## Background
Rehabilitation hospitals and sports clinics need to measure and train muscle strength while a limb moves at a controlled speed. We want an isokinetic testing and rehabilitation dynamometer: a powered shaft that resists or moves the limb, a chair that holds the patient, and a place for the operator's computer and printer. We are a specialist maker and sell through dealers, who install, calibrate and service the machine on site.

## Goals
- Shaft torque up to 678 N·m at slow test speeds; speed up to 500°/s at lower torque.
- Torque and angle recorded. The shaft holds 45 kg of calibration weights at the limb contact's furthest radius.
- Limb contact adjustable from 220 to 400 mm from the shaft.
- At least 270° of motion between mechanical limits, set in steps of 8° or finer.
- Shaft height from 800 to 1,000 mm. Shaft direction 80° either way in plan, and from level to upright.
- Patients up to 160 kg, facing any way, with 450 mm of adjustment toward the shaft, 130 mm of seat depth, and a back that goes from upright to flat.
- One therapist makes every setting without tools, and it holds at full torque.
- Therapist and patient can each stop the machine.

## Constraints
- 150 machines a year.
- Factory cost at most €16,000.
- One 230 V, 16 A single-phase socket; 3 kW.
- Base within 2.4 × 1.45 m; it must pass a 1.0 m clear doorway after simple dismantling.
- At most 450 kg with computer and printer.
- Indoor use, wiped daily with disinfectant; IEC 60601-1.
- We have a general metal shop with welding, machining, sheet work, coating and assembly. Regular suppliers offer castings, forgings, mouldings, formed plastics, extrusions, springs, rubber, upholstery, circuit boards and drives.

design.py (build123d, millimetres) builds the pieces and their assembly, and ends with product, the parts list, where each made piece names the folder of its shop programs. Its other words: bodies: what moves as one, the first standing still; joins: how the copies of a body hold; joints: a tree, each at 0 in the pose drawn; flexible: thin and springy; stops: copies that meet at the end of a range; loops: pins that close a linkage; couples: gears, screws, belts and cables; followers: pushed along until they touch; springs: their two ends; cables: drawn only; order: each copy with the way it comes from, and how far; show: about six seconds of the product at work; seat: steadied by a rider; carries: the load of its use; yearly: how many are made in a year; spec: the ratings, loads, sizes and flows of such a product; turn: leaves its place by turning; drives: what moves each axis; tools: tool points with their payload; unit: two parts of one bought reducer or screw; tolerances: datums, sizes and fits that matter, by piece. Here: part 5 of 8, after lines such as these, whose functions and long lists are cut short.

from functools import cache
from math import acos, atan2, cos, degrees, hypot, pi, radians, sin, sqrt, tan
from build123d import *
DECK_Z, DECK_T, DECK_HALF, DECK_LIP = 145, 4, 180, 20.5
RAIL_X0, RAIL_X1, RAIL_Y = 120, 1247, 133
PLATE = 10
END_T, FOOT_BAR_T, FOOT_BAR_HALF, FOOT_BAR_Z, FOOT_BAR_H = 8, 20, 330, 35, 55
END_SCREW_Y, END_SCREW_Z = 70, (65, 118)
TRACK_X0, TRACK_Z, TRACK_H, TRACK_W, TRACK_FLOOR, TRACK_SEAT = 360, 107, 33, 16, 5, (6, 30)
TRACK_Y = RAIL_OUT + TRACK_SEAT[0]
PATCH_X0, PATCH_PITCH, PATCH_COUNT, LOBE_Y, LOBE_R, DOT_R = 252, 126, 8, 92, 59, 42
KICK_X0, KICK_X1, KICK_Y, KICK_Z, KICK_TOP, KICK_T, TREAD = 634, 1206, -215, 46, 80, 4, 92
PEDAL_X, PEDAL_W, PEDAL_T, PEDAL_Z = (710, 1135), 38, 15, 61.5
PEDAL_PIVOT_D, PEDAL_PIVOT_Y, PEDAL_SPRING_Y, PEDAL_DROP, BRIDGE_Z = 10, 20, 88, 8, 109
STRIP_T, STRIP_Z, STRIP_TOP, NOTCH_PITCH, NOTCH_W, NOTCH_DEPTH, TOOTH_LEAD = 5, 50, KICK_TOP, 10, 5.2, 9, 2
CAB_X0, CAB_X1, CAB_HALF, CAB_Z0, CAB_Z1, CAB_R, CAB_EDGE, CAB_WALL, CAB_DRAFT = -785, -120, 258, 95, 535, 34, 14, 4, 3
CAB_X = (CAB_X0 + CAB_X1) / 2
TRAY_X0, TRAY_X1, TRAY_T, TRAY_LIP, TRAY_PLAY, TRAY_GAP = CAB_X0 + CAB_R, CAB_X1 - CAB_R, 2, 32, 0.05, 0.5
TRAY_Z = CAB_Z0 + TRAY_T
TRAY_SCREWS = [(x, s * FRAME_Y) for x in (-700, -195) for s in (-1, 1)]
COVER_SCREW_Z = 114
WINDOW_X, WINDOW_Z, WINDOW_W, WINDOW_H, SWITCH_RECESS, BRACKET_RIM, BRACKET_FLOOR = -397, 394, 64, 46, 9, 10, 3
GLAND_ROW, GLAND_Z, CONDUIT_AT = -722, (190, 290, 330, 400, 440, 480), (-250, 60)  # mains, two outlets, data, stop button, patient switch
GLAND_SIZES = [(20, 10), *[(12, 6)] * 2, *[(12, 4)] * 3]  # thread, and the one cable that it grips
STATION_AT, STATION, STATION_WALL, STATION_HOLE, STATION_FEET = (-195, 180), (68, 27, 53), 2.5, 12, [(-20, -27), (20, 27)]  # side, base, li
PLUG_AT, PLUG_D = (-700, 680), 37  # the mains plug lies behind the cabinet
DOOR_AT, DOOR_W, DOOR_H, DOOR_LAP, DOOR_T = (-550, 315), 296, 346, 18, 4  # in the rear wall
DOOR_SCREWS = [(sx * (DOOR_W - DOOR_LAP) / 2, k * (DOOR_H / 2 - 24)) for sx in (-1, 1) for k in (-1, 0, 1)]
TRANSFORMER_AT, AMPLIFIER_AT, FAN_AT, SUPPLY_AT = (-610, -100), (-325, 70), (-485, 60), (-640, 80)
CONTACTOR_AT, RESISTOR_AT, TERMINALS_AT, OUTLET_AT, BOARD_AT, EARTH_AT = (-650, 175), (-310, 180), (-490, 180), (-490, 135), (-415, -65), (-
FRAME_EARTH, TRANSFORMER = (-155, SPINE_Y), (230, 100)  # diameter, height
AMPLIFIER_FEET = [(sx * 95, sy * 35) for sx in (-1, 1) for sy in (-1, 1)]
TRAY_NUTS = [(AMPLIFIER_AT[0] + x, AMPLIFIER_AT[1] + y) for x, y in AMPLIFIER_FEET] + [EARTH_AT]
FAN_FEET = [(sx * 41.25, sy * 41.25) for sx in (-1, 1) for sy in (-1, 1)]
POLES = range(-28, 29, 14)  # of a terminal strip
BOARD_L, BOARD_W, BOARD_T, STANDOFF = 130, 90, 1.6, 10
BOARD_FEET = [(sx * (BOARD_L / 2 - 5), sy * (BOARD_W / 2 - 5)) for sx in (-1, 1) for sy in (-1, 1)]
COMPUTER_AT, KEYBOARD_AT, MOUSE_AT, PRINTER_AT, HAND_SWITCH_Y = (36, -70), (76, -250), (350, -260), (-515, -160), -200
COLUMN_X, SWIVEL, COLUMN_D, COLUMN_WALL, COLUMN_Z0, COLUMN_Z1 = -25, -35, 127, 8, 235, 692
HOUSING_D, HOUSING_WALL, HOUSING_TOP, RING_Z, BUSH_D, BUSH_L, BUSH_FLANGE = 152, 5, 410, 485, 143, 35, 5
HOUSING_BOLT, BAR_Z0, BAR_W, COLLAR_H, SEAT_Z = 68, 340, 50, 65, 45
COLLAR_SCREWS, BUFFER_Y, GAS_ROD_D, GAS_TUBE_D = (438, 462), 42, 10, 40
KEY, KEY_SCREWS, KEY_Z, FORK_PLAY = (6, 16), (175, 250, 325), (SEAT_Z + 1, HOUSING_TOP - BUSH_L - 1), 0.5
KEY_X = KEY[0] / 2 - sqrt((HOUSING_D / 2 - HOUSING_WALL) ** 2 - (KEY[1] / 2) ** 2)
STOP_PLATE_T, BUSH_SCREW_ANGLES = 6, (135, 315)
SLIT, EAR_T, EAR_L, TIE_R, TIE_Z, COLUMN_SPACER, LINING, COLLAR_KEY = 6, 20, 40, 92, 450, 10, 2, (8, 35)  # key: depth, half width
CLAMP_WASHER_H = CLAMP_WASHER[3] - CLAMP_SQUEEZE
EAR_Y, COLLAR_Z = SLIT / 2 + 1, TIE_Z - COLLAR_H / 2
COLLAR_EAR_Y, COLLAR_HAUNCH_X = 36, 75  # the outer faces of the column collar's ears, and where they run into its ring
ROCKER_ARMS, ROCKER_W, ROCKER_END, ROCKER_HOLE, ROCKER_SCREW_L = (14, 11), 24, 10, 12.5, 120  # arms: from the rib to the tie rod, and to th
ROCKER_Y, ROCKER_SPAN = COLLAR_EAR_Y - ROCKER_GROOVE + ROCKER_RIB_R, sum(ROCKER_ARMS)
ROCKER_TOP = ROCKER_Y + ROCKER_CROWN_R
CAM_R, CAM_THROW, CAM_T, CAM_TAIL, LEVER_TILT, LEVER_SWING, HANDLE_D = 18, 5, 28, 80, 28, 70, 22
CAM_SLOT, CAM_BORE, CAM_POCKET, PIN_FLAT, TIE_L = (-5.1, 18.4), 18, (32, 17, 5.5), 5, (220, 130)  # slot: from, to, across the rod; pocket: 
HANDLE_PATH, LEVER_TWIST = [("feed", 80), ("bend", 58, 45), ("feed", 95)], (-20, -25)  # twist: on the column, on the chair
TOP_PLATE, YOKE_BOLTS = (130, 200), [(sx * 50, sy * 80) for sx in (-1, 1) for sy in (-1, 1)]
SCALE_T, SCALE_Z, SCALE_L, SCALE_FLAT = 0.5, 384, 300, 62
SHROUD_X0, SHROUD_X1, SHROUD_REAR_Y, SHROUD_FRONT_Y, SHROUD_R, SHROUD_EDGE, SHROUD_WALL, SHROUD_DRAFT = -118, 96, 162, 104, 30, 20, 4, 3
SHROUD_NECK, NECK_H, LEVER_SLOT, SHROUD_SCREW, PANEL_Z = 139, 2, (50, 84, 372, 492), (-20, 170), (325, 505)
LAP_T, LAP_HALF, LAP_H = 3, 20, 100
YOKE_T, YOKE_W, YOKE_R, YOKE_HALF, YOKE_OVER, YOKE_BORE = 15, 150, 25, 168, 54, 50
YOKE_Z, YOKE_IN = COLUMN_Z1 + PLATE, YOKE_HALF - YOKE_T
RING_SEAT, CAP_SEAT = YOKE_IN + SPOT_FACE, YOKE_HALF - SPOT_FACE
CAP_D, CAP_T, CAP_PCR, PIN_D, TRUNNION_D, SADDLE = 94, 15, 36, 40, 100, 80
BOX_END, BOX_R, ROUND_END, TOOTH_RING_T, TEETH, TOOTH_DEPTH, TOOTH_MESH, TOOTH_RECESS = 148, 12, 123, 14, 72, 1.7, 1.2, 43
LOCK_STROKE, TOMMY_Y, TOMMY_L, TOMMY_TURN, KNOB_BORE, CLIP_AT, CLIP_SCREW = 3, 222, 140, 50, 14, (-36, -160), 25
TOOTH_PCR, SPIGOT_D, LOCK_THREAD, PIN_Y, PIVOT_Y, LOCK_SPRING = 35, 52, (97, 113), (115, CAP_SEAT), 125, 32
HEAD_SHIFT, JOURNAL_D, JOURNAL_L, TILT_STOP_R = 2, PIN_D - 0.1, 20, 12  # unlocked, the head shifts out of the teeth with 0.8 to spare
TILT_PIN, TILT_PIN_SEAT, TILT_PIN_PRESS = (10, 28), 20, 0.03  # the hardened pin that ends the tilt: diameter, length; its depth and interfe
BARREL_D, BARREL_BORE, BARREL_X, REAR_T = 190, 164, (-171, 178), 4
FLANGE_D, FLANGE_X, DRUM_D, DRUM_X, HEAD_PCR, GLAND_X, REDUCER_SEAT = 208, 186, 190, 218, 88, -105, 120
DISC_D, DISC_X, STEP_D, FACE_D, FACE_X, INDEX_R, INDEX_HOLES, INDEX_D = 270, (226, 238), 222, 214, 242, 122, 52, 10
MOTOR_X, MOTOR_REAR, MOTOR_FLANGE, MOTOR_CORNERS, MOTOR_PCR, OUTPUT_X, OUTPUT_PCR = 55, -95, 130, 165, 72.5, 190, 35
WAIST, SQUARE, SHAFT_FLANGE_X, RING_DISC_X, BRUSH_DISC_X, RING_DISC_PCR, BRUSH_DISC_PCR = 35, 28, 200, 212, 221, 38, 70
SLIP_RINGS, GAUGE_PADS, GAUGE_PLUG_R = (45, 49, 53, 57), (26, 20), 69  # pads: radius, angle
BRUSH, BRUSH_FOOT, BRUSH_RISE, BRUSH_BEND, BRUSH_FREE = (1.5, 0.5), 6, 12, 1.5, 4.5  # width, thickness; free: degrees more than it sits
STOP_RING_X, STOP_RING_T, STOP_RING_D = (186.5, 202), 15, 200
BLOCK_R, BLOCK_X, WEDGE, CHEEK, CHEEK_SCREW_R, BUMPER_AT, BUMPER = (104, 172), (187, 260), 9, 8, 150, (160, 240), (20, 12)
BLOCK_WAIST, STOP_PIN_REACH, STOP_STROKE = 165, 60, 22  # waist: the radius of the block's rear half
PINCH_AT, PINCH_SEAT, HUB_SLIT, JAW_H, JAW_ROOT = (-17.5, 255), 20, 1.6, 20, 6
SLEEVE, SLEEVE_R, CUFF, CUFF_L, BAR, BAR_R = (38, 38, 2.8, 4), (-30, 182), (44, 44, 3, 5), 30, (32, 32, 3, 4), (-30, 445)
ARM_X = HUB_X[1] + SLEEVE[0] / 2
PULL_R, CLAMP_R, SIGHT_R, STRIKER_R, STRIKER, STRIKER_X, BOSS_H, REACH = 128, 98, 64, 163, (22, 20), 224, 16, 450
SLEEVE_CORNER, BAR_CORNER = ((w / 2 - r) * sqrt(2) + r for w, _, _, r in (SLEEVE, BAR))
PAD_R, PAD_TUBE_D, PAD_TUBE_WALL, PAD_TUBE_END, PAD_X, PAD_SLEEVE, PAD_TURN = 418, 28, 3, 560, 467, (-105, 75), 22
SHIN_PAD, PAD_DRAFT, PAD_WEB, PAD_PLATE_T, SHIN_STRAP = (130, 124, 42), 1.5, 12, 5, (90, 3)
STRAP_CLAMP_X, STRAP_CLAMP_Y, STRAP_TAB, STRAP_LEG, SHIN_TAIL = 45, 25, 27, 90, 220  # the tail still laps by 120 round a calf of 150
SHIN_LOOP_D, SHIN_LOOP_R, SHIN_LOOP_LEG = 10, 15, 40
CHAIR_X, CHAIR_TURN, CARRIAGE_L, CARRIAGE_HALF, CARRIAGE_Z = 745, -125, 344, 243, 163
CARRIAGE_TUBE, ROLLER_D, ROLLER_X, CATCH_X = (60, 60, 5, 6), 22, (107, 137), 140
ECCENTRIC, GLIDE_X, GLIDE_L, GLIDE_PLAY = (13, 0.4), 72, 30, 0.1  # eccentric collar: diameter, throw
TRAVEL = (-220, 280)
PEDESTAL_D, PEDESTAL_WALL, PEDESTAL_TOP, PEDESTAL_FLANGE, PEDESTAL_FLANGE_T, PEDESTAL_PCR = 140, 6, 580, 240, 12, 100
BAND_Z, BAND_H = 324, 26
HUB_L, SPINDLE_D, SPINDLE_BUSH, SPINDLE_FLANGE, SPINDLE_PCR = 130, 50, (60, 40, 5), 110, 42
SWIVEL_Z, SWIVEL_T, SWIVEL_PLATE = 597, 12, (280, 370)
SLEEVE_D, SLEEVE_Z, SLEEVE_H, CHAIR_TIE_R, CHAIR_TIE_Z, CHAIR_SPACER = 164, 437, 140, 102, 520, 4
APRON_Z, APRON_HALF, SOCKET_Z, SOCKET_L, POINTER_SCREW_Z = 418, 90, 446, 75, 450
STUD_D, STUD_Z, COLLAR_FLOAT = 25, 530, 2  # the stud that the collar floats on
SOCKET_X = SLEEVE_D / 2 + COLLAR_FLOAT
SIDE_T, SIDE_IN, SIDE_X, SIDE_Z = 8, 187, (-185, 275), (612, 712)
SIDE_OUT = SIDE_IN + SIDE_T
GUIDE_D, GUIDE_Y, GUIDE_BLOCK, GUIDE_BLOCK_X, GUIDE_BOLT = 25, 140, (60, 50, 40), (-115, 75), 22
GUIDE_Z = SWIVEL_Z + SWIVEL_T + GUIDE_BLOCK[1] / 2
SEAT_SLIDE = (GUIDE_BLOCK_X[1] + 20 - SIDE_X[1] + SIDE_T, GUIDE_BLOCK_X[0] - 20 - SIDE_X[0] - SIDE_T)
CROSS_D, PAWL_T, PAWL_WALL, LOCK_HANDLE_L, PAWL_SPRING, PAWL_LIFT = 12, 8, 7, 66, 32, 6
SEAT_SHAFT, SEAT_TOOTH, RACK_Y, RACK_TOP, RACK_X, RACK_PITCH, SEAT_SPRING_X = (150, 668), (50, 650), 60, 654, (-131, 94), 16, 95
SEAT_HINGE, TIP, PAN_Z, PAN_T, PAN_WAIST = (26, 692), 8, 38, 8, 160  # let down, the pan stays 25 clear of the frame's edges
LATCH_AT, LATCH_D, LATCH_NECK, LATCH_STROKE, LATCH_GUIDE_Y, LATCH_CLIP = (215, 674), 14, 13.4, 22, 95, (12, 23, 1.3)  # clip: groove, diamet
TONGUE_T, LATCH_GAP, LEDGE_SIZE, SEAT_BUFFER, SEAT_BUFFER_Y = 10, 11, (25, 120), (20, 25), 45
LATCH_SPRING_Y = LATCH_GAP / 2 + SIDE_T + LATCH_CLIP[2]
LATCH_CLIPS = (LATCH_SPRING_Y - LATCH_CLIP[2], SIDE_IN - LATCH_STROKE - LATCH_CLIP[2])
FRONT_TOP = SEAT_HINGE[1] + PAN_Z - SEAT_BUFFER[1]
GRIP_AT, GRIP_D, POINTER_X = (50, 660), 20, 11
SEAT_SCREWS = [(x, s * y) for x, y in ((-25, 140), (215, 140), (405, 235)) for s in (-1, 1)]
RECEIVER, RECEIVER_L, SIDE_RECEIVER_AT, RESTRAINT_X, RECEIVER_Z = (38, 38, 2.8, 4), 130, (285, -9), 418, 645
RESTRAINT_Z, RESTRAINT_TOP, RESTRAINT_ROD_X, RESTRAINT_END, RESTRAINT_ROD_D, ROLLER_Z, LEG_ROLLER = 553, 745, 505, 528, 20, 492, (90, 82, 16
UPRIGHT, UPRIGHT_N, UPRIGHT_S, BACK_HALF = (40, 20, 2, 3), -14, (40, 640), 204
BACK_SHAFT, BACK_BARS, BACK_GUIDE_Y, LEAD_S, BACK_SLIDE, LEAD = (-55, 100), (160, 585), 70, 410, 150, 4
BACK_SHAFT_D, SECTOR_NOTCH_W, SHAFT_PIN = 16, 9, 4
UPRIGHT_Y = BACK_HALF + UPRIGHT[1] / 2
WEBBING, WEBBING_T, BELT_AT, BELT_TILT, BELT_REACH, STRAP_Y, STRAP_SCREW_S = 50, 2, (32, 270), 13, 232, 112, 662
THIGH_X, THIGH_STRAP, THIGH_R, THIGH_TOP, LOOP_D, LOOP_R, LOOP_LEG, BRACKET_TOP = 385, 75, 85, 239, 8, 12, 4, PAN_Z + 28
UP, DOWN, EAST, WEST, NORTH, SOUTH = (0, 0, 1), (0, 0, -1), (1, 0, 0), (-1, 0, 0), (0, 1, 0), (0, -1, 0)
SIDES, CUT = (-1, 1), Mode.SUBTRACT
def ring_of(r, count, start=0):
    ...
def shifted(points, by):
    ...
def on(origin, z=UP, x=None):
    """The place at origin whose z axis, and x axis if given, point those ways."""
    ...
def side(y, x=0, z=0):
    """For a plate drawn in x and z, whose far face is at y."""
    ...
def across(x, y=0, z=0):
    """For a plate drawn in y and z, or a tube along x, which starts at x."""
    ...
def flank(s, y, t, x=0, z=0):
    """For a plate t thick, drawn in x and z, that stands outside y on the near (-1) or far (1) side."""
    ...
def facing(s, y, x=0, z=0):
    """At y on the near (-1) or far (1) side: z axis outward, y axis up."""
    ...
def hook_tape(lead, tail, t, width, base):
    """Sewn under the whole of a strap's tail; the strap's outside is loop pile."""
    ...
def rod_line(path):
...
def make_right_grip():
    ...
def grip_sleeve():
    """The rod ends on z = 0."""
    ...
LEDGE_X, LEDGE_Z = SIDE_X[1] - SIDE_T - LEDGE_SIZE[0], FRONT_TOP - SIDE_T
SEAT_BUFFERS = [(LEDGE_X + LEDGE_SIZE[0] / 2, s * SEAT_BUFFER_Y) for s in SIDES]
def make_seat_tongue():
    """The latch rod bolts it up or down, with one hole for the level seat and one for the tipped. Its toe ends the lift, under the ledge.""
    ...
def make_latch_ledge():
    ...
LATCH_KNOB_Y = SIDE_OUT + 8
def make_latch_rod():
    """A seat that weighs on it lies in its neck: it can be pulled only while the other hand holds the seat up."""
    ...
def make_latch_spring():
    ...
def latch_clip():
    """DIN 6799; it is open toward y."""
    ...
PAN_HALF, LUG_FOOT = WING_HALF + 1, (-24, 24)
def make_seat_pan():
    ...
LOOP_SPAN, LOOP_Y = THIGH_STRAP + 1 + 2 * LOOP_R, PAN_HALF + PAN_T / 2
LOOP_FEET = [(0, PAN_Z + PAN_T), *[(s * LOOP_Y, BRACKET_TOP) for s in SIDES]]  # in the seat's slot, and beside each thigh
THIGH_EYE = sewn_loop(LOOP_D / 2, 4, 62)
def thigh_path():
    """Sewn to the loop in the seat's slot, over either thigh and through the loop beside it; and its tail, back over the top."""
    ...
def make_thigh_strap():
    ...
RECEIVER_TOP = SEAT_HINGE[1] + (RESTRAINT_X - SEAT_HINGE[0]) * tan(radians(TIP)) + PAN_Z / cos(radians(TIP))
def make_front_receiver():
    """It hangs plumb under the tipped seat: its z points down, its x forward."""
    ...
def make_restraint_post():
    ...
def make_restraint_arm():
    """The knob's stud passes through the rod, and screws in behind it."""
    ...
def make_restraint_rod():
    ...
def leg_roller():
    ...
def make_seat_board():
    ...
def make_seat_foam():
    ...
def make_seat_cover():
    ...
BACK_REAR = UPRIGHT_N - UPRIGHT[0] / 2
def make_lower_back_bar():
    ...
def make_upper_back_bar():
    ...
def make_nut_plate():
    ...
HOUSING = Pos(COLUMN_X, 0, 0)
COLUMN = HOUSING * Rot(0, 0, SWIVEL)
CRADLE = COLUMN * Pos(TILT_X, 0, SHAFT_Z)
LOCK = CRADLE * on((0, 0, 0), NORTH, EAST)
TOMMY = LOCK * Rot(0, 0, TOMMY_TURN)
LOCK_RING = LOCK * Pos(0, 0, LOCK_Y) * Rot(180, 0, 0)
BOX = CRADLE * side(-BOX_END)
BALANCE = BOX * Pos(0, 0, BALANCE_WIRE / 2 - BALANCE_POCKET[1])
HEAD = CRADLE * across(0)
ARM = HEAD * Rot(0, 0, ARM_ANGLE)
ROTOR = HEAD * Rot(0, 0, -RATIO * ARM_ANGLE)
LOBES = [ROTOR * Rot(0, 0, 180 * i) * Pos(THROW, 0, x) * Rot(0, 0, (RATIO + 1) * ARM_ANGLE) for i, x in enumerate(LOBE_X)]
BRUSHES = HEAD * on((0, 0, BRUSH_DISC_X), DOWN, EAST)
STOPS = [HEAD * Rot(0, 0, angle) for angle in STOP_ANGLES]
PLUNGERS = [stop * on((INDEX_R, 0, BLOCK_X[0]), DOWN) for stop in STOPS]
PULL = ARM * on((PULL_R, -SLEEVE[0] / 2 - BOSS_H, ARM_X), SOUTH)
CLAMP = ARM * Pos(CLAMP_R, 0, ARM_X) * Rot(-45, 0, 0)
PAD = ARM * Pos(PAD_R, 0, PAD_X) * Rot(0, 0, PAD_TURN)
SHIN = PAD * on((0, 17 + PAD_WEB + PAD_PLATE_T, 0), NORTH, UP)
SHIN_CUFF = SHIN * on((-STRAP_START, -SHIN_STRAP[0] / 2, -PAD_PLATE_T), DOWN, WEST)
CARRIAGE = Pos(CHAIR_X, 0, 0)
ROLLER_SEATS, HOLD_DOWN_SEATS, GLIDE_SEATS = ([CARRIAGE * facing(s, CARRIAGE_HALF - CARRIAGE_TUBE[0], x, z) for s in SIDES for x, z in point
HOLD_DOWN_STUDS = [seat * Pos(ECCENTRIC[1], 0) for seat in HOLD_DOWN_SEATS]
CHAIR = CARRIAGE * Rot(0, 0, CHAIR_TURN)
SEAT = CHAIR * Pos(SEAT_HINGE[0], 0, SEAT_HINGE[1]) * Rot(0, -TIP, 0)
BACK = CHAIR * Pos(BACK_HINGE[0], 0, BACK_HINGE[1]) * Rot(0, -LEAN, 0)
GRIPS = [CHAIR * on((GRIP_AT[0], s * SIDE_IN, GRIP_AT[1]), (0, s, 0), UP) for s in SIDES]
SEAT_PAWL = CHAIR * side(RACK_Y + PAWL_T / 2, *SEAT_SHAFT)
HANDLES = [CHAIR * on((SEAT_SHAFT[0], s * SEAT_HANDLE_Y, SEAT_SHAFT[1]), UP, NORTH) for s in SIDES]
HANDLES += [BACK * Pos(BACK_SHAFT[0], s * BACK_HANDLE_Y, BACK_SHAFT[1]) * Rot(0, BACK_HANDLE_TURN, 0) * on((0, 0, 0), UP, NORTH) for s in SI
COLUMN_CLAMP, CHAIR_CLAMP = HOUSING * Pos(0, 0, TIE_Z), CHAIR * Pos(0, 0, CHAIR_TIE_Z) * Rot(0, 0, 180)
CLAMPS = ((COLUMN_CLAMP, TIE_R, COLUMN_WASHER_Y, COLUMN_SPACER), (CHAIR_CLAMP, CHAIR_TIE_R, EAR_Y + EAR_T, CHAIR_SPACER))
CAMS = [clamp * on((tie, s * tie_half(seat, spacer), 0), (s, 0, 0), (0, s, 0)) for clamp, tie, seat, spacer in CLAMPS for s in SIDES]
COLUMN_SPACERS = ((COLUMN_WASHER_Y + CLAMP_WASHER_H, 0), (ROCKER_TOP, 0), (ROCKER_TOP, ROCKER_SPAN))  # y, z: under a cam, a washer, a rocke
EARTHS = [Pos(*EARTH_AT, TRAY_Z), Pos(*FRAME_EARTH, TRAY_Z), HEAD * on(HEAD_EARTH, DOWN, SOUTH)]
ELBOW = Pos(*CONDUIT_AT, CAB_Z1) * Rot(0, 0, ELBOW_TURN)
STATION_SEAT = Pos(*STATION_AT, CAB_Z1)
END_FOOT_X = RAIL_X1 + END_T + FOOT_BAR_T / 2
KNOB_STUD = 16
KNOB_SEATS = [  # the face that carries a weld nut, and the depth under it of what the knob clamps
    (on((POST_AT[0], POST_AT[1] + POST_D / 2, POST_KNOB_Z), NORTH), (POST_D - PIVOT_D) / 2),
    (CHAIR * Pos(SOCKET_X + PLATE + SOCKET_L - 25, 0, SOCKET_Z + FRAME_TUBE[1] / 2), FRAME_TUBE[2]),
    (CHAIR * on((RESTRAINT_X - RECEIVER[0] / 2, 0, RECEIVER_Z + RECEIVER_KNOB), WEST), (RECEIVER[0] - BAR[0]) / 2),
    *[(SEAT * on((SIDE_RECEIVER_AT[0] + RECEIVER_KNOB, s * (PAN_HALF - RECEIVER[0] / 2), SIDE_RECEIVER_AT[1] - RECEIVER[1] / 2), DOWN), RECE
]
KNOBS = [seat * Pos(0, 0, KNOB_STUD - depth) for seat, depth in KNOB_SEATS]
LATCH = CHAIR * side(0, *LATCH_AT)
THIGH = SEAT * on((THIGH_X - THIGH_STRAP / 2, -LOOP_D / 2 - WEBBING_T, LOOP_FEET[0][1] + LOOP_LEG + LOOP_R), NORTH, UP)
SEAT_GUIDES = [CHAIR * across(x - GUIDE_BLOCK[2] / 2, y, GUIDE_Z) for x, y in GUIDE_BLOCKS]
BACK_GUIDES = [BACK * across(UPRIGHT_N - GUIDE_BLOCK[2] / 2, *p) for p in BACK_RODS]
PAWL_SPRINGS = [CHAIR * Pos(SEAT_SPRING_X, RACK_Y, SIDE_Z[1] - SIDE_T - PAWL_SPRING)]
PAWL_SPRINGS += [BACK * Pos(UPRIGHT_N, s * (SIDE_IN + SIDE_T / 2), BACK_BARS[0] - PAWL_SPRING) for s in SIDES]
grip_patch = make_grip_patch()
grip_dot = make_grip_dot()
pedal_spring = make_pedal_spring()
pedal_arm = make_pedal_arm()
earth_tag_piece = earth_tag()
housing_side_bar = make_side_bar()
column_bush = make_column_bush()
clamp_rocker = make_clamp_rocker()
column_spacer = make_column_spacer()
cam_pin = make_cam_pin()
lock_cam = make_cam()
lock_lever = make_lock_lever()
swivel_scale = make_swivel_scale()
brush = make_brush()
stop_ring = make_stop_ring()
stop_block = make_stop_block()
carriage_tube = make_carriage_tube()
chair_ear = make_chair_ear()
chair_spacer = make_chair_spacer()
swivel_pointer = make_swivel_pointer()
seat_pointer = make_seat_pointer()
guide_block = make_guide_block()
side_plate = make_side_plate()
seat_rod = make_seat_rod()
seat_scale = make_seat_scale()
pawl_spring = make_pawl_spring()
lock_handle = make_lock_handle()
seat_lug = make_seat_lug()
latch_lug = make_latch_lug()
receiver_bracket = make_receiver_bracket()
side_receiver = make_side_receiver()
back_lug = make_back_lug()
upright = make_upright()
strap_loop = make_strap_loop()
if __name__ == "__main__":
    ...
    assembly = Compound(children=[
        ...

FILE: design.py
        *[Pos(PATCH_X0 + PATCH_PITCH * i, 0, DECK_Z) * grip_patch for i in range(PATCH_COUNT)],  # Grip patch
        *[Pos(PATCH_X0 + PATCH_PITCH * (i + 0.5), 0, DECK_Z) * grip_dot for i in range(PATCH_COUNT - 1)],  # Grip dot
        side(-DECK_HALF, CHAIR_X - CARRIAGE_L / 2 + TRAVEL[0] - 5, DECK_Z - DECK_LIP + 1.5) * make_travel_scale(),  # Travel scale-1
        across(RAIL_X1) * make_end_plate(),  # End plate-1
        side(FOOT_BAR_HALF, END_FOOT_X, FOOT_BAR_Z + FOOT_BAR_H / 2) * make_foot_bar(),  # Foot bar-1
        *[across(RAIL_X1 + END_T, s * END_SCREW_Y, END_SCREW_Z[1]) * button_screw(8, 20) for s in SIDES],  # End screw
        *[across(RAIL_X1 + END_T + FOOT_BAR_T, s * END_SCREW_Y, END_SCREW_Z[0]) * button_screw(8, 40) for s in SIDES],  # Foot bar screw
        *[on((x - s * (PEDAL_W / 2 + 1), PEDAL_PIVOT_Y, PEDAL_Z), (-s, 0, 0)) * shoulder_screw(PEDAL_PIVOT_D, 40, 8, 13) for s, x in zip(SIDES, PEDAL_X)],  # Pedal pivot
        *[Pos(x, PEDAL_SPRING_Y, PEDAL_Z + PEDAL_T / 2) * pedal_spring for x in PEDAL_X],  # Pedal spring
        *[Pos(x, PEDAL_SPRING_Y, BRIDGE_Z + 8) * set_screw(8, 16) for x in PEDAL_X],  # Upper spring peg
        on((KICK_X0, KICK_Y - KICK_T, KICK_Z), UP, SOUTH) * make_kickboard(),  # Kickboard-1

        Pos(KICK_X0 + 4, KICK_Y - KICK_T - TREAD + 2, KICK_Z + KICK_T) * make_tread(),  # Tread-1
        side(KICK_Y + KICK_T + STRIP_T) * make_lock_strip(),  # Lock strip-1
        *[Pos(x, 0, PEDAL_Z - PEDAL_T / 2) * pedal_arm for x in PEDAL_X],  # Pedal arm
        *[on((x, PEDAL_SPRING_Y, PEDAL_Z - PEDAL_T / 2), DOWN) * set_screw(8, 20) for x in PEDAL_X],  # Lower spring peg
        on((TRAY_X1, -TRAY_HALF, CAB_Z0), UP, NORTH) * make_tray(),  # Tray-1
        *[Pos(*p, CAB_Z0) * rivet_nut(6) for p in TRAY_SCREWS],  # Frame nut
        *[on((*p, CAB_Z0), DOWN) * clinch_nut(4) for p in UNIT_FEET + shifted(FAN_FEET, FAN_AT)],  # Unit nut
        *[on((*p, CAB_Z0), DOWN) * clinch_nut(3) for p in shifted(BOARD_FEET, BOARD_AT)],  # Board nut
        *[on_cover(CAB_X, COVER_SCREW_Z, s, TRAY_PLAY + CAB_WALL + TRAY_T) * Rot(180, 0, 0) * clinch_nut(5) for s in SIDES],  # Cover nut
        *[Pos(*p, TRAY_Z) * button_screw(6, 16) for p in TRAY_SCREWS],  # Tray screw
        Pos(*TRANSFORMER_AT, TRAY_Z) * transformer(),  # Transformer-1
        Pos(*TRANSFORMER_AT, TRAY_Z + TRANSFORMER[1] + 2) * cap_screw(8, 120),  # Transformer bolt-1
        on((*TRANSFORMER_AT, CAB_Z0), DOWN) * nut(8),  # Transformer nut-1
        Pos(*AMPLIFIER_AT, TRAY_Z) * amplifier(),  # Servo amplifier-1
        *[Pos(*p, TRAY_Z + 2) * cap_screw(5, 12) for p in shifted(AMPLIFIER_FEET, AMPLIFIER_AT)],  # Amplifier screw
        Pos(*SUPPLY_AT, TRAY_Z) * low_voltage_supply(),  # Power supply-1
        Pos(*CONTACTOR_AT, TRAY_Z) * contactor(),  # Contactor-1
        Pos(*RESISTOR_AT, TRAY_Z) * braking_resistor(),  # Braking resistor-1
        Pos(*TERMINALS_AT, TRAY_Z) * terminal_strip(),  # Terminal strip-1
        *[Pos(*TERMINALS_AT, TRAY_Z) * Pos(x, 0) * terminal_insert() for x in POLES],  # Terminal insert
        Pos(*OUTLET_AT, TRAY_Z) * terminal_strip(),  # Outlet strip-1
        *[Pos(*OUTLET_AT, TRAY_Z) * Pos(x, 0) * terminal_insert() for x in POLES],  # Outlet insert
        *[Pos(*p, TRAY_Z + 2) * cap_screw(4, 8) for p in UNIT_FEET],  # Unit screw
        Pos(*FAN_AT, TRAY_Z) * fan(),  # Fan-1
        *[Pos(*p, TRAY_Z + 25) * cap_screw(4, 30) for p in shifted(FAN_FEET, FAN_AT)],  # Fan screw
        *[place * earth_tag_piece for place in EARTHS],  # Earth tag
        *[place * Pos(0, 0, 1) * cap_screw(5, 12) for place in EARTHS],  # Earth screw
        *[on((*p, CAB_Z0), DOWN) * nut(5) for p in TRAY_NUTS],  # Tray nut
        *[Pos(*p, TRAY_Z) * standoff(STANDOFF) for p in shifted(BOARD_FEET, BOARD_AT)],  # Board standoff
        Pos(*BOARD_AT, TRAY_Z + STANDOFF) * make_control_board(),  # Control board-1
        *[Pos(*p, TRAY_Z + STANDOFF + BOARD_T) * button_screw(3, 6) for p in shifted(BOARD_FEET, BOARD_AT)],  # Board screw
        SWITCH * make_switch_bracket(),  # Switch bracket-1
        SWITCH * panel_button(20, 10),  # Main switch-1
        SWITCH * Pos(0, 0, -BRACKET_FLOOR - 5) * nut(22, 27, 5),  # Switch nut-1
        Pos() * make_cabinet_cover(),  # Cabinet cover-1
        *[on_cover(CAB_X, COVER_SCREW_Z, s) * button_screw(5, 10) for s in SIDES],  # Cover screw
        *[DOOR * Pos(*p) * rivet_nut(6) for p in DOOR_SCREWS],  # Door nut
        DOOR * make_cabinet_door(),  # Cabinet door-1
        *[DOOR * Pos(*p, DOOR_T) * washer(6.4, 18, 1.6) for p in DOOR_SCREWS],  # Door washer
        *[DOOR * Pos(*p, DOOR_T + 1.6) * button_screw(6, 20) for p in DOOR_SCREWS],  # Door screw
        GLANDS[0] * gland(*GLAND_SIZES[0], 11),  # Mains gland-1
        *[place * gland(*GLAND_SIZES[1], 11) for place in GLANDS[1:3]],  # Cord gland
        *[place * gland(*GLAND_SIZES[3], 11) for place in GLANDS[3:]],  # Lead gland
        GLANDS[0] * Pos(0, 0, -CAB_WALL - 5) * nut(20, 26, 5),  # Mains gland nut-1
        *[place * Pos(0, 0, -CAB_WALL - 5) * nut(12, 18, 5) for place in GLANDS[1:]],  # Gland nut
        STATION_SEAT * station_base(),  # Stop station base-1
        *[STATION_SEAT * Pos(*p, STATION_WALL) * cap_screw(4, 14) for p in STATION_FEET],  # Stop station screw
        *[STATION_SEAT * on((*p, -CAB_WALL), DOWN) * washer(4.3, 9, 0.8) for p in STATION_FEET],  # Stop station washer
        *[STATION_SEAT * on((*p, -CAB_WALL - 0.8), DOWN) * nut(4) for p in STATION_FEET],  # Stop station nut
        STATION_SEAT * station_lid(),  # Stop station lid-1
        STATION_SEAT * Pos(0, 0, STATION[2]) * station_button(),  # Stop station button-1
        ELBOW * conduit_elbow(),  # Conduit elbow-1
        on((*CONDUIT_AT, CAB_Z1 - CAB_WALL), DOWN) * nut(25, 32, 6),  # Conduit nut-1
        Pos(*PRINTER_AT, CAB_Z1) * printer(),  # Printer-1
        Pos(*PLUG_AT) * mains_plug(),  # Mains plug-1
        HOUSING * Pos(0, 0, DECK_Z) * make_housing_flange(),  # Housing flange-1
        HOUSING * make_housing_tube(),  # Housing tube-1
        *[HOUSING * facing(s, HOUSING_D / 2) * housing_side_bar for s in SIDES],  # Housing side bar
        HOUSING * on((-HOUSING_D / 2, 0, 0), WEST, SOUTH) * make_back_bar(),  # Housing back bar-1
        HOUSING * Pos(0, 0, RING_Z) * make_housing_ring(),  # Housing ring-1
        *[HOUSING * Pos(*p, DECK_Z + PLATE) * cap_screw(10, 20) for p in HOUSING_BOLTS],  # Housing bolt
        *[HOUSING * Pos(0, 0, z) * column_bush for z in (HOUSING_TOP, RING_Z + BUSH_L)],  # Column bush
        *[HOUSING * Rot(0, 0, angle) * across(HOUSING_D / 2, 0, z - BUSH_L / 2) * button_screw(4, 10) for z in (HOUSING_TOP, RING_Z + BUSH_L) for angle in BUSH_SCREW_ANGLES],  # Bush screw
        HOUSING * Pos(KEY_X, 0, KEY_Z[0]) * make_swivel_key(),  # Swivel key-1
        *[HOUSING * on((-HOUSING_D / 2, 0, z), WEST) * cap_screw(5, 10) for z in KEY_SCREWS],  # Key screw
        HOUSING * Pos(0, 0, COLLAR_Z) * make_column_collar(),  # Column collar-1
        HOUSING * Pos(0, 0, COLLAR_Z) * collar_lining(COLLAR_BORE, COLUMN_D, COLLAR_H),  # Collar lining-1
        *[HOUSING * on((-HOUSING_D / 2 - PLATE, 0, z), WEST) * sunk_screw(8, 20) for z in COLLAR_SCREWS],  # Column collar screw
        *[COLUMN_CLAMP * on((TIE_R, s * ROCKER_Y, s * ROCKER_ARMS[0]), EAST, (0, 0, -s)) * clamp_rocker for s in SIDES],  # Clamp rocker
        *[COLUMN_CLAMP * facing(s, ROCKER_TOP + COLUMN_SPACER, TIE_R, s * ROCKER_SPAN) * cap_screw(10, ROCKER_SCREW_L) for s in SIDES],  # Rocker screw
        *[COLUMN_CLAMP * facing(-s, COLLAR_EAR_Y, TIE_R, s * ROCKER_SPAN) * stop_nut(10) for s in SIDES],  # Rocker nut
        CAMS[0] * across(PIN_FLAT) * cap_screw(10, TIE_L[0]),  # Column tie rod-1
        *[cam * across(PIN_FLAT) * stop_nut(10) for cam in CAMS[1::2]],  # Tie rod nut
        *[clamp * facing(s, seat, tie) * clamp_washer() for clamp, tie, seat, _ in CLAMPS for s in SIDES],  # Clamp washer
        *[COLUMN_CLAMP * facing(s, y, TIE_R, s * z) * column_spacer for y, z in COLUMN_SPACERS for s in SIDES],  # Column spacer
        *[cam * cam_pin for cam in CAMS],  # Cam pin
        *[cam * lock_cam for cam in CAMS],  # Lock cam
        *[cam * Rot(0, 0, LEVER_TILT) * side(-CAM_TAIL, -2) * Rot(0, 0, SIDES[i % 2] * LEVER_TWIST[i // 2]) * lock_lever for i, cam in enumerate(CAMS)],  # Lock lever
        HOUSING * Pos(0, BUFFER_Y, SEAT_Z + PLATE) * buffer(20, 24),  # Lift buffer-1
        HOUSING * Pos(0, 0, SEAT_Z + PLATE) * gas_cylinder(),  # Gas spring tube-1
        HOUSING * on((0, 0, SEAT_Z), DOWN) * nut(8),  # Gas spring nut-1
        Pos() * make_near_shroud(),  # Near shroud-1
        Pos() * make_far_shroud(),  # Far shroud-1
        *[on_shroud(s) * button_screw(5, 10) for s in SIDES],  # Shroud screw
        Pos(SHROUD_X1, 0, PANEL_Z[0]) * Rot(0, 0, SHROUD_DRAFT) * across(0, PANEL_R * tan(radians(SHROUD_DRAFT))) * make_front_panel(),  # Front panel-1
        RIVET * Pos(-LAP_RIVET, -LAP_H / 2, -SHROUD_WALL - LAP_T) * make_shroud_lap(),  # Shroud lap-1
        RIVET * push_rivet(),  # Shroud rivet-1
        *[HOUSING * Pos(0, 0, CAB_Z1) * Rot(-s * SHROUD_DRAFT, 0, 45 * s - 44) * swivel_scale for s in SIDES],  # Swivel scale
        COLUMN * Pos(0, 0, COLUMN_Z0) * make_column(),  # Column-1
        COLUMN * on((SCALE_FLAT, 10, SCALE_Z), EAST, UP) * make_column_scale(),  # Column scale-1
        COLUMN * Pos(0, 0, COLUMN_Z1) * make_top_plate(),  # Top plate-1
        COLUMN * Pos(0, 0, COLUMN_Z0 - STOP_PLATE_T) * make_stop_plate(),  # Stop plate-1
        *[COLUMN * on((*p, COLUMN_Z0 - STOP_PLATE_T), DOWN) * cap_screw(4, 16) for p in ring_of(COLUMN_PCR, 4, 45)],  # Stop plate screw
        HOUSING * Pos(0, 0, COLUMN_Z1) * gas_rod(),  # Gas spring rod-1
        COLUMN * on((YOKE_W / 2, -YOKE_FLOOR / 2, YOKE_Z), UP, NORTH) * make_yoke(),  # Yoke-1
        *[COLUMN * Pos(*p, YOKE_Z + YOKE_T) * button_screw(10, 25) for p in YOKE_BOLTS],  # Yoke bolt
        BOX * Pos(0, 0, HEAD_SHIFT) * tilt_lining(),  # Tilt lining-1
        CRADLE * side(-YOKE_HALF, *CLIP_AT) * conduit_clip(),  # Conduit clip-1
        CRADLE * side(-YOKE_HALF - 3, CLIP_AT[0] + CLIP_SCREW, CLIP_AT[1]) * button_screw(5, 10),  # Clip screw-1
        CRADLE * side(-CAP_SEAT) * make_pivot_cap(),  # Pivot cap-1
        *[CRADLE * side(-CAP_SEAT - CAP_T, *p) * sunk_screw(6, 25) for p in PIVOT_CAP_HOLES],  # Pivot cap screw
        *[LOCK * Pos(*p, CAP_SEAT - 28) * dowel(10, 28) for p in LOCK_DOWELS],  # Lock dowel
        LOCK * Pos(0, 0, CAP_SEAT) * make_lock_cap(),  # Lock cap-1
        *[LOCK * Pos(*p, CAP_SEAT + CAP_T) * sunk_screw(6, 40) for p in LOCK_CAP_HOLES],  # Lock cap screw
        LOCK_RING * make_lock_ring(),  # Lock ring-1
        LOCK * make_lock_pin(),  # Lock pin-1
        TOMMY * make_lock_screw(),  # Lock screw-1
        TOMMY * across(-11 - KNOB_BORE, 0, TOMMY_Y) * make_tommy_bar(),  # Tommy bar-1
        *[TOMMY * on((x, 0, TOMMY_Y), way) * ball_knob() for x, way in ((-11, WEST), (TOMMY_L - 2 * KNOB_BORE - 11, EAST))],  # Ball knob
        HEAD * make_barrel(),  # Barrel-1
        BOX * make_trunnion_box(),  # Trunnion box-1
        BOX * Pos(*TILT_STOP, -BOX_BORE - TILT_PIN_SEAT) * dowel(*TILT_PIN),  # Tilt stop pin-1
        BALANCE * make_balance_spring(),  # Balance spring-1
        LOCK * make_trunnion(),  # Trunnion-1
        BOX * Pos(0, 0, -JOURNAL_L - 1) * wrapped_bush(PIN_D, PIN_D + 4, JOURNAL_L),  # Pivot bush-1
        LOCK * Pos(0, 0, PIN_Y[0]) * wrapped_bush(PIN_D, PIN_D + 4, JOURNAL_L),  # Trunnion bush-1
        LOCK * Pos(0, 0, LOCK_THREAD[1]) * make_lock_spring(),  # Lock spring-1
        LOCK * Pos(0, 0, TOOTH_Y) * make_tooth_ring(),  # Tooth ring-1
        *[LOCK * Pos(*p, ROUND_END - 14) * dowel(10, 24) for p in ring_of(TOOTH_PCR, 4)],  # Tooth ring dowel
        *[LOCK * Pos(*p, TOOTH_Y - 10.3) * cap_screw(8, 16) for p in ring_of(TOOTH_PCR, 4, 45)],  # Tooth ring screw
        CRADLE * Rot(0, -20, 0) * Pos(0, ROUND_END - 13, TRUNNION_D / 2) * make_tilt_scale(),  # Tilt scale-1
        HEAD * on((0, 0, BARREL_X[0]), DOWN, EAST) * make_rear_cover(),  # Rear cover-1
        *[HEAD * on((*p, BARREL_X[0] - REAR_T), DOWN) * sunk_screw(4, 12) for p in REAR_SCREWS],  # Rear cover screw
        HEAD * on((0, -BARREL_D / 2, GLAND_X), SOUTH) * gland(25, 20, 12),  # Head conduit fitting-1
        HEAD * motor_case(),  # Motor stator-1
        *[HEAD * on((*p, MOTOR_X - 12), DOWN) * cap_screw(8, 25) for p in MOTOR_SCREWS],  # Motor screw
        HEAD * Pos(0, 0, MOTOR_REAR) * encoder_body(),  # Encoder body-1
        *[HEAD * on((*p, MOTOR_REAR - 26), DOWN) * cap_screw(3, 30) for p in ENCODER_SCREWS],  # Encoder screw
        HEAD * reducer_case(),  # Reducer case-1
        *[HEAD * Pos(0, 0, x) * bearing(90, 125, 18) for x in (124, 160)],  # Reducer bearing
        HEAD * Pos(0, 0, 178) * lip_seal(90, 110, 10),  # Reducer seal-1
        HEAD * make_drum(),  # Drum-1
        HEAD * make_stop_disc(),  # Stop disc-1
        HEAD * Pos(0, 0, DISC_X[0]) * lip_seal(35, 52, 7),  # Dust seal-1
        *[HEAD * Pos(*p, BARREL_X[1] - 10) * dowel(6, 60) for p in HEAD_DOWELS],  # Head dowel
        *[HEAD * Pos(*p, FACE_X - 6.5) * cap_screw(6, 70) for p in HEAD_SCREWS],  # Head screw
        *[HEAD * on((*p, DISC_X[0]), DOWN) * standoff(5) for p in BRUSH_DISC_SCREWS],  # Brush standoff
        BRUSHES * make_brush_disc(),  # Brush disc-1
        *[BRUSHES * Pos(*p, BOARD_T) * button_screw(3, 5) for p in BRUSH_DISC_SCREWS],  # Brush disc screw
        *[BRUSHES * on((s * r - BRUSH[0] / 2, BRUSH_HEEL, BOARD_T), UP, SOUTH) * brush for s in SIDES for r in SLIP_RINGS],  # Brush
        ROTOR * motor_rotor(),  # Motor rotor-1
        ROTOR * Pos(0, 0, MOTOR_REAR) * encoder_disc(),  # Encoder disc-1
        ROTOR * reducer_fast_shaft(),  # Reducer fast shaft-1
        *[lobe * reducer_disc() for lobe in LOBES],  # Cycloidal disc
        ARM * reducer_slow_shaft(),  # Reducer slow shaft-1
        ARM * make_torque_shaft(),  # Torque shaft-1
        *[ARM * Pos(*p, SHAFT_FLANGE_X) * cap_screw(8, 25) for p in OUTPUT_SCREWS],  # Torque shaft screw
        *[ARM * Pos(*p, OUTPUT_X - OUTPUT_DOWEL_SEAT) * dowel(8, 20) for p in OUTPUT_DOWELS],  # Torque shaft dowel
        *[ARM * Rot(0, 0, 90 * i) * Pos(0, 0, SHAFT_FLANGE_X + 4) * strain_gauge() for i in range(4)],  # Strain gauge
        *[ARM * Pos(*p, SHAFT_FLANGE_X) * standoff(12) for p in RING_DISC_SCREWS],  # Ring standoff
        ARM * Pos(0, 0, RING_DISC_X) * make_ring_disc(),  # Ring disc-1
        ARM * Pos(0, 0, RING_DISC_X + BOARD_T) * make_supply_ring(),  # Supply contact ring-1
        ARM * Pos(0, 0, RING_DISC_X + BOARD_T) * make_plus_ring(),  # Plus contact ring-1
        ARM * Pos(0, 0, RING_DISC_X + BOARD_T) * make_ground_ring(),  # Ground contact ring-1
        ARM * Pos(0, 0, RING_DISC_X + BOARD_T) * make_minus_ring(),  # Minus contact ring-1
        *[ARM * Pos(*p, RING_DISC_X + BOARD_T) * button_screw(3, 6) for p in RING_DISC_SCREWS],  # Ring disc screw
        ARM * make_arm_hub(),  # Arm hub-1
        ARM * side(-PINCH_SEAT, *PINCH_AT) * cap_screw(10, 50),  # Hub screw-1
        ARM * across(SLEEVE_R[0], 0, ARM_X) * make_arm_sleeve(),  # Arm sleeve-1
        ARM * across(SLEEVE_R[1] - CUFF_L, 0, ARM_X) * make_sleeve_cuff(),  # Sleeve cuff-1
        ARM * side(STRIKER[1] / 2, STRIKER_R) * make_striker(),  # Striker-1
        PULL * Pos(0, 0, -BOSS_H) * make_pull_boss(),  # Pull boss-1
        CLAMP * Pos(0, 0, SLEEVE_CORNER) * make_clamp_boss(),  # Clamp boss-1
        ARM * Pos(0, 0, ARM_X + SLEEVE[0] / 2) * axis_dot(),  # Axis dot-1
        PULL * plunger_body(12, 16, 6),  # Pull pin body-1
        PULL * plunger_pin(6, 23, False),  # Pull pin-1
        CLAMP * Pos(0, 0, BAR_CORNER) * clamp_screw(),  # Clamp screw-1
        ARM * across(BAR_R[0], 0, ARM_X) * make_adapter_bar(),  # Adapter bar-1

        *[ARM * on((r, 0, ARM_X), (s, 0, 0), NORTH) * tube_cap(BAR, 4) for s, r in zip(SIDES, BAR_R)],  # Adapter cap
        ARM * Pos(PAD_R, 0, PAD_TUBE_X) * make_pad_tube(),  # Pad tube-1
        ARM * Pos(PAD_R, 0, 0) * make_pad_collar(),  # Pad collar-1
        ARM * Pos(PAD_R, 0, BUTTON_X) * snap_button(),  # Snap button-1
        PAD * Pos(0, 0, PAD_SLEEVE[0]) * make_pad_sleeve(),  # Pad sleeve-1
        PAD * on((2.5, 0, 0), WEST, UP) * make_pad_web(),  # Pad web-1
        SHIN * Pos(0, 0, -PAD_PLATE_T) * make_pad_plate(),  # Pad plate-1
        SHIN * make_shin_pad(),  # Shin pad-1
        SHIN * across(SHIN_LOOP_X - SHIN_LOOP_R - SHIN_LOOP_LEG, -SHIN_LOOP_SPAN / 2, -PAD_PLATE_T) * make_shin_loop(),  # Shin loop-1
        SHIN_CUFF * make_shin_strap(),  # Shin strap-1
        SHIN_CUFF * hook_tape(*shin_path(), SHIN_STRAP[1], SHIN_STRAP[0], 0),  # Shin hook tape-1
        SHIN_CUFF * Pos(STRAP_CLAMP_X - STRAP_START, SHIN_STRAP[0] / 2, SHIN_STRAP[1]) * make_strap_clamp(),  # Strap clamp-1
        *[SHIN_CUFF * Pos(*p, SHIN_STRAP[1] + 2) * button_screw(5, 10) for p in SHIN_STRAP_HOLES],  # Strap clamp screw
        *[stop * Pos(0, 0, x) * stop_ring for stop, x in zip(STOPS, STOP_RING_X)],  # Stop ring
        *[stop * stop_block for stop in STOPS],  # Stop block
        *[stop * Rot(0, 0, s * WEDGE) * facing(s, CHEEK + 0.05, CHEEK_SCREW_R, x + STOP_RING_T / 2) * sunk_screw(5, 16) for stop, x in zip(STOPS, STOP_RING_X) for s in SIDES],  # Cheek screw
        *[stop * Rot(0, 0, s * WEDGE) * facing(s, 0, *BUMPER_AT) * buffer(*BUMPER) for stop in STOPS for s in SIDES],  # Stop bumper
        *[place * plunger_body(16, 38, INDEX_D) for place in PLUNGERS],  # Stop pin body
        *[place * plunger_pin(INDEX_D, STOP_PIN_REACH, True) for place in PLUNGERS],  # Stop pin
        CARRIAGE * Pos(0, 0, CARRIAGE_Z - PLATE) * make_carriage_plate(),  # Carriage plate-1
        *[CARRIAGE * on((s * (CARRIAGE_L / 2 - CARRIAGE_CAP), s * CARRIAGE_TUBE_Y, CARRIAGE_TUBE_Z), (-s, 0, 0), (0, -s, 0)) * carriage_tube for s in SIDES],  # Carriage tube
        CARRIAGE * side(KICK_Y + KICK_T + STRIP_T, CATCH_X) * make_catch(),  # Catch-1
        *[CARRIAGE * on((k * (CARRIAGE_L / 2 - CARRIAGE_CAP), s * CARRIAGE_TUBE_Y, CARRIAGE_TUBE_Z), (k, 0, 0), NORTH) * tube_cap(CARRIAGE_TUBE, CARRIAGE_CAP) for k in SIDES for s in SIDES],  # Carriage cap
        *[stud_seat * Rot(180, 0, 0) * cam_follower() for stud_seat in ROLLER_SEATS],  # Cam follower
        *[stud_seat * Rot(180, 0, 0) * eccentric_follower() for stud_seat in HOLD_DOWN_SEATS],  # Eccentric follower
        *[stud_seat * Pos(0, 0, CARRIAGE_TUBE[2]) * washer(10.5, 16, 6) for stud_seat in ROLLER_SEATS],  # Roller spacer
        *[stud_seat * Pos(0, 0, CARRIAGE_TUBE[2]) * washer(ECCENTRIC[0] + 0.2, 18, 6) for stud_seat in HOLD_DOWN_SEATS],  # Eccentric spacer
        *[stud_seat * Pos(0, 0, CARRIAGE_TUBE[2] + 6) * nut(10) for stud_seat in ROLLER_SEATS + HOLD_DOWN_STUDS],  # Roller nut
        *[CARRIAGE * facing(s, TRACK_Y + TRACK_FLOOR + GLIDE_PLAY, x, z) * side_glide() for s in SIDES for x, z in GLIDES],  # Side glide
        *[seat * Pos(0, 0, CARRIAGE_TUBE[2]) * nut(12, 18, 6) for seat in GLIDE_SEATS],  # Glide lock nut
        CARRIAGE * Pos(0, 0, CARRIAGE_Z) * make_pedestal_flange(),  # Pedestal flange-1
        CARRIAGE * Pos(0, 0, CARRIAGE_Z + PEDESTAL_FLANGE_T) * make_pedestal(),  # Pedestal-1
        CARRIAGE * Pos(0, 0, PEDESTAL_TOP) * make_pedestal_hub(),  # Pedestal hub-1
        *[CARRIAGE * Pos(*p, CARRIAGE_Z + PEDESTAL_FLANGE_T) * button_screw(10, 25) for p in PEDESTAL_BOLTS],  # Pedestal bolt
        *[CARRIAGE * on((0, 0, z), way) * flanged_bush(SPINDLE_D, *SPINDLE_BUSH[:2], 70, SPINDLE_BUSH[2]) for z, way in ((PEDESTAL_TOP, UP), (PEDESTAL_TOP - HUB_L, DOWN))],  # Spindle bush
        CARRIAGE * on((0, PEDESTAL_D / 2, BAND_Z), NORTH, WEST) * make_swivel_band(),  # Swivel band-1
        CHAIR * make_spindle(),  # Spindle-1
        CHAIR * Pos(0, 0, SPINDLE_END - 5) * make_spindle_washer(),  # Spindle washer-1
        CHAIR * on((0, 0, SPINDLE_END - 5), DOWN) * cap_screw(10, 20),  # Spindle screw-1
        CHAIR * Pos(0, 0, SWIVEL_Z) * make_swivel_plate(),  # Swivel plate-1
        *[CHAIR * Pos(*p, SWIVEL_Z + SWIVEL_T) * sunk_screw(10, 25) for p in SPINDLE_BOLTS],  # Spindle bolt
        CHAIR * across(SOCKET_X) * make_socket_plate(),  # Socket plate-1
        CHAIR * across(SOCKET_X + PLATE, 0, SOCKET_Z) * make_socket(),  # Socket-1
        CHAIR * side(RACK_Y + PAWL_T / 2) * make_seat_rack(),  # Seat rack-1
        CHAIR * Pos(0, 0, SLEEVE_Z) * Rot(0, 0, 180) * make_chair_collar(),  # Chair collar-1
        CHAIR * Pos(0, 0, SLEEVE_Z) * Rot(0, 0, 180) * collar_lining(CHAIR_BORE, PEDESTAL_D, SLEEVE_H),  # Chair lining-1
        CHAIR * across(SOCKET_X, 0, STUD_Z) * make_collar_stud(),  # Collar stud-1
        *[CHAIR_CLAMP * on((EAR_ROOT, s * (EAR_Y + EAR_T / 2), 0), EAST, (0, s, 0)) * chair_ear for s in SIDES],  # Chair ear
        CAMS[2] * across(PIN_FLAT) * cap_screw(10, TIE_L[1]),  # Chair tie rod-1
        *[CHAIR_CLAMP * facing(s, EAR_Y + EAR_T + CLAMP_WASHER_H, CHAIR_TIE_R) * chair_spacer for s in SIDES],  # Chair spacer
        *[CHAIR * facing(s, SLEEVE_D / 2, 0, POINTER_SCREW_Z) * swivel_pointer for s in SIDES],  # Swivel pointer
        *[CHAIR * facing(s, SLEEVE_D / 2 + 2, 0, POINTER_SCREW_Z) * button_screw(4, 10) for s in SIDES],  # Swivel pointer screw
        *[CHAIR * facing(s, SWIVEL_PLATE[1] / 2, POINTER_X, SWIVEL_Z + SWIVEL_T / 2) * seat_pointer for s in SIDES],  # Seat pointer
        *[CHAIR * facing(s, SWIVEL_PLATE[1] / 2 + 10, POINTER_X, SWIVEL_Z + SWIVEL_T / 2) * button_screw(4, 16) for s in SIDES],  # Seat pointer screw
        *[place * guide_block for place in SEAT_GUIDES + BACK_GUIDES],  # Guide block
        *[place * wrapped_bush(GUIDE_D + 0.06, GUIDE_D + 3, GUIDE_BLOCK[2]) for place in SEAT_GUIDES + BACK_GUIDES],  # Guide bush
        *[CHAIR * on((*p, SWIVEL_Z), DOWN) * cap_screw(8, 25) for p in GUIDE_BOLTS],  # Seat guide bolt
        *[seat * nut(8, 14, 6.5) for seat, _ in KNOB_SEATS],  # Knob nut
        *[place * star_knob(KNOB_STUD) for place in KNOBS],  # Star knob
        *[CHAIR * flank(s, SIDE_IN, SIDE_T) * side_plate for s in SIDES],  # Side plate
        CHAIR * across(SIDE_X[1] - SIDE_T) * make_front_plate(),  # Front plate-1
        CHAIR * across(SIDE_X[0]) * make_rear_plate(),  # Rear plate-1
        CHAIR * Pos(SEAT_SPRING_X, 0, SIDE_Z[1] - SIDE_T) * make_seat_bridge(),  # Seat bridge-1
        CHAIR * flank(1, RACK_Y + PAWL_T / 2 + 1, SIDE_T, *SEAT_SHAFT) * make_shaft_bracket(),  # Shaft bracket-1
        GRIPS[0] * make_right_grip(),  # Right grip-1
        GRIPS[1] * make_left_grip(),  # Left grip-1
        *[grip * on(line @ 1, line % 1) * grip_sleeve() for grip, line in zip(GRIPS, [rod_line(grip_path(s)) for s in SIDES])],  # Grip sleeve
        *[CHAIR * across(SIDE_X[0] + SIDE_T, s * GUIDE_Y, GUIDE_Z) * seat_rod for s in SIDES],  # Seat rod
        *[CHAIR * on((x, s * GUIDE_Y, GUIDE_Z), (k, 0, 0)) * button_screw(10, 25) for k, x in zip(SIDES, SIDE_X) for s in SIDES],  # Seat rod screw
        *[CHAIR * facing(s, SIDE_OUT, POINTER_X + 5 * s - SEAT_SLIDE[s < 0], SIDE_Z[0] + 1) * seat_scale for s in SIDES],  # Seat scale
        *[place * pawl_spring for place in PAWL_SPRINGS],  # Pawl spring
        *[place * Pos(0, 0, PAWL_LIFT + 34) * set_screw(8, 30) for place in PAWL_SPRINGS],  # Pawl stop screw
        CHAIR * Pos(0, 0, LEDGE_Z) * make_latch_ledge(),  # Latch ledge-1
        *[CHAIR * flank(s, y, SIDE_T) * latch_lug for s, y in ((1, LATCH_GAP / 2), (-1, LATCH_GAP / 2), (-1, LATCH_GUIDE_Y))],  # Latch lug
        *[CHAIR * Pos(*p, FRONT_TOP) * buffer(*SEAT_BUFFER) for p in SEAT_BUFFERS],  # Seat buffer
        LATCH * Pos(0, 0, LATCH_SPRING_Y) * make_latch_spring(),  # Latch spring-1
        LATCH * make_latch_rod(),  # Latch rod-1
        *[LATCH * Pos(0, 0, y) * latch_clip() for y in LATCH_CLIPS],  # Latch clip
        LATCH * Pos(0, 0, LATCH_KNOB_Y) * ball_knob(),  # Latch knob-1
        *[SEAT * facing(s, SIDE_IN - 1 - SIDE_T - 5) * nut(10, 16, 5) for s in SIDES],  # Pivot lock nut
        *[BACK * facing(s, SIDE_OUT + 10) * shoulder_screw(16, 10, 12, 18) for s in SIDES],  # Back pivot
        *[BACK * facing(s, SIDE_IN - 6) * nut(12, 18, 6) for s in SIDES],  # Back pivot nut
        *[BACK * facing(s, SIDE_OUT) * washer(16.3, 30, 1) for s in SIDES],  # Back pivot washer
        SEAT_PAWL * make_seat_pawl(),  # Seat pawl-1
        CHAIR * side(SEAT_HANDLE_Y + 10, *SEAT_SHAFT) * make_seat_shaft(),  # Seat shaft-1
        SEAT_PAWL * Rot(0, 0, SEAT_PIN_WAY) * across(0, 0, PAWL_T / 2) * spring_pin(SHAFT_PIN, 24),  # Seat pawl pin-1
        *[place * lock_handle for place in HANDLES],  # Lock handle
        *[place * side(0) * spring_pin(SHAFT_PIN, 18) for place in HANDLES],  # Handle pin
        SEAT * Pos(0, 0, PAN_Z) * make_seat_pan(),  # Seat pan-1
        *[SEAT * flank(s, SIDE_IN - 1 - SIDE_T, SIDE_T) * seat_lug for s in SIDES],  # Seat lug
        SEAT * side(TONGUE_T / 2) * make_seat_tongue(),  # Seat tongue-1
        *[SEAT * facing(s, SIDE_OUT + 1) * shoulder_screw(12, 10, 10, 16) for s in SIDES],  # Seat pivot
        *[SEAT * flank(s, PAN_HALF, PAN_T) * receiver_bracket for s in SIDES],  # Receiver bracket
        *[SEAT * across(SIDE_RECEIVER_AT[0], s * (PAN_HALF - RECEIVER[0] / 2), SIDE_RECEIVER_AT[1]) * side_receiver for s in SIDES],  # Side receiver
        CHAIR * on((RESTRAINT_X, 0, RECEIVER_TOP), DOWN, EAST) * make_front_receiver(),  # Front receiver-1
        SEAT * Pos(0, 0, PAN_Z + PAN_T) * make_seat_board(),  # Seat board-1
        SEAT * Pos(0, 0, PAN_Z + PAN_T) * make_seat_foam(),  # Seat foam-1
        SEAT * Pos(0, 0, PAN_Z + PAN_T) * make_seat_cover(),  # Seat cover-1
        *[SEAT * on((*p, PAN_Z), DOWN) * wood_screw(5, 20) for p in SEAT_SCREWS],  # Seat screw
        *[SEAT * Pos(THIGH_X - LOOP_SPAN / 2, y, z) * strap_loop for y, z in LOOP_FEET],  # Strap loop
        THIGH * make_thigh_strap(),  # Thigh strap-1
        THIGH * hook_tape(*thigh_path(), WEBBING_T, THIGH_STRAP, len(THIGH_EYE)),  # Thigh hook tape-1
        CHAIR * Pos(RESTRAINT_X, 0, RESTRAINT_Z - 16) * make_restraint_post(),  # Restraint post-1
        CHAIR * on((RESTRAINT_X, 0, RESTRAINT_Z - 16), DOWN, EAST) * tube_cap(BAR, 4),  # Restraint cap-1
        CHAIR * across(RESTRAINT_X + BAR[0] / 2, 0, RESTRAINT_Z) * make_restraint_arm(),  # Restraint arm-1
        CHAIR * on((RESTRAINT_ROD_X, 0, RESTRAINT_Z + 18), DOWN, NORTH) * make_restraint_rod(),  # Restraint rod-1
        CHAIR * across(RESTRAINT_END, 0, RESTRAINT_Z) * star_knob(45),  # Restraint knob-1
        CHAIR * facing(1, LEG_ROLLER[1], RESTRAINT_ROD_X, ROLLER_Z) * leg_roller(),  # Leg roller-1
        *[BACK * flank(s, BACK_HALF - SIDE_T, SIDE_T) * back_lug for s in SIDES],  # Back lug
        *[BACK * Pos(UPRIGHT_N, s * UPRIGHT_Y, UPRIGHT_S[0]) * upright for s in SIDES],  # Upright
        *[BACK * on((UPRIGHT_N, s * UPRIGHT_Y, z), (0, 0, k), EAST) * tube_cap(UPRIGHT, 3) for k, z in zip(SIDES, UPRIGHT_S) for s in SIDES],  # Upright cap
        BACK * Pos(0, 0, BACK_BARS[0]) * make_lower_back_bar(),  # Lower cross bar-1
        BACK * Pos(0, 0, BACK_BARS[1]) * make_upper_back_bar(),  # Upper cross bar-1
        BACK * across(BACK_REAR, 0, LEAD_S) * make_nut_plate(),  # Nut plate-1
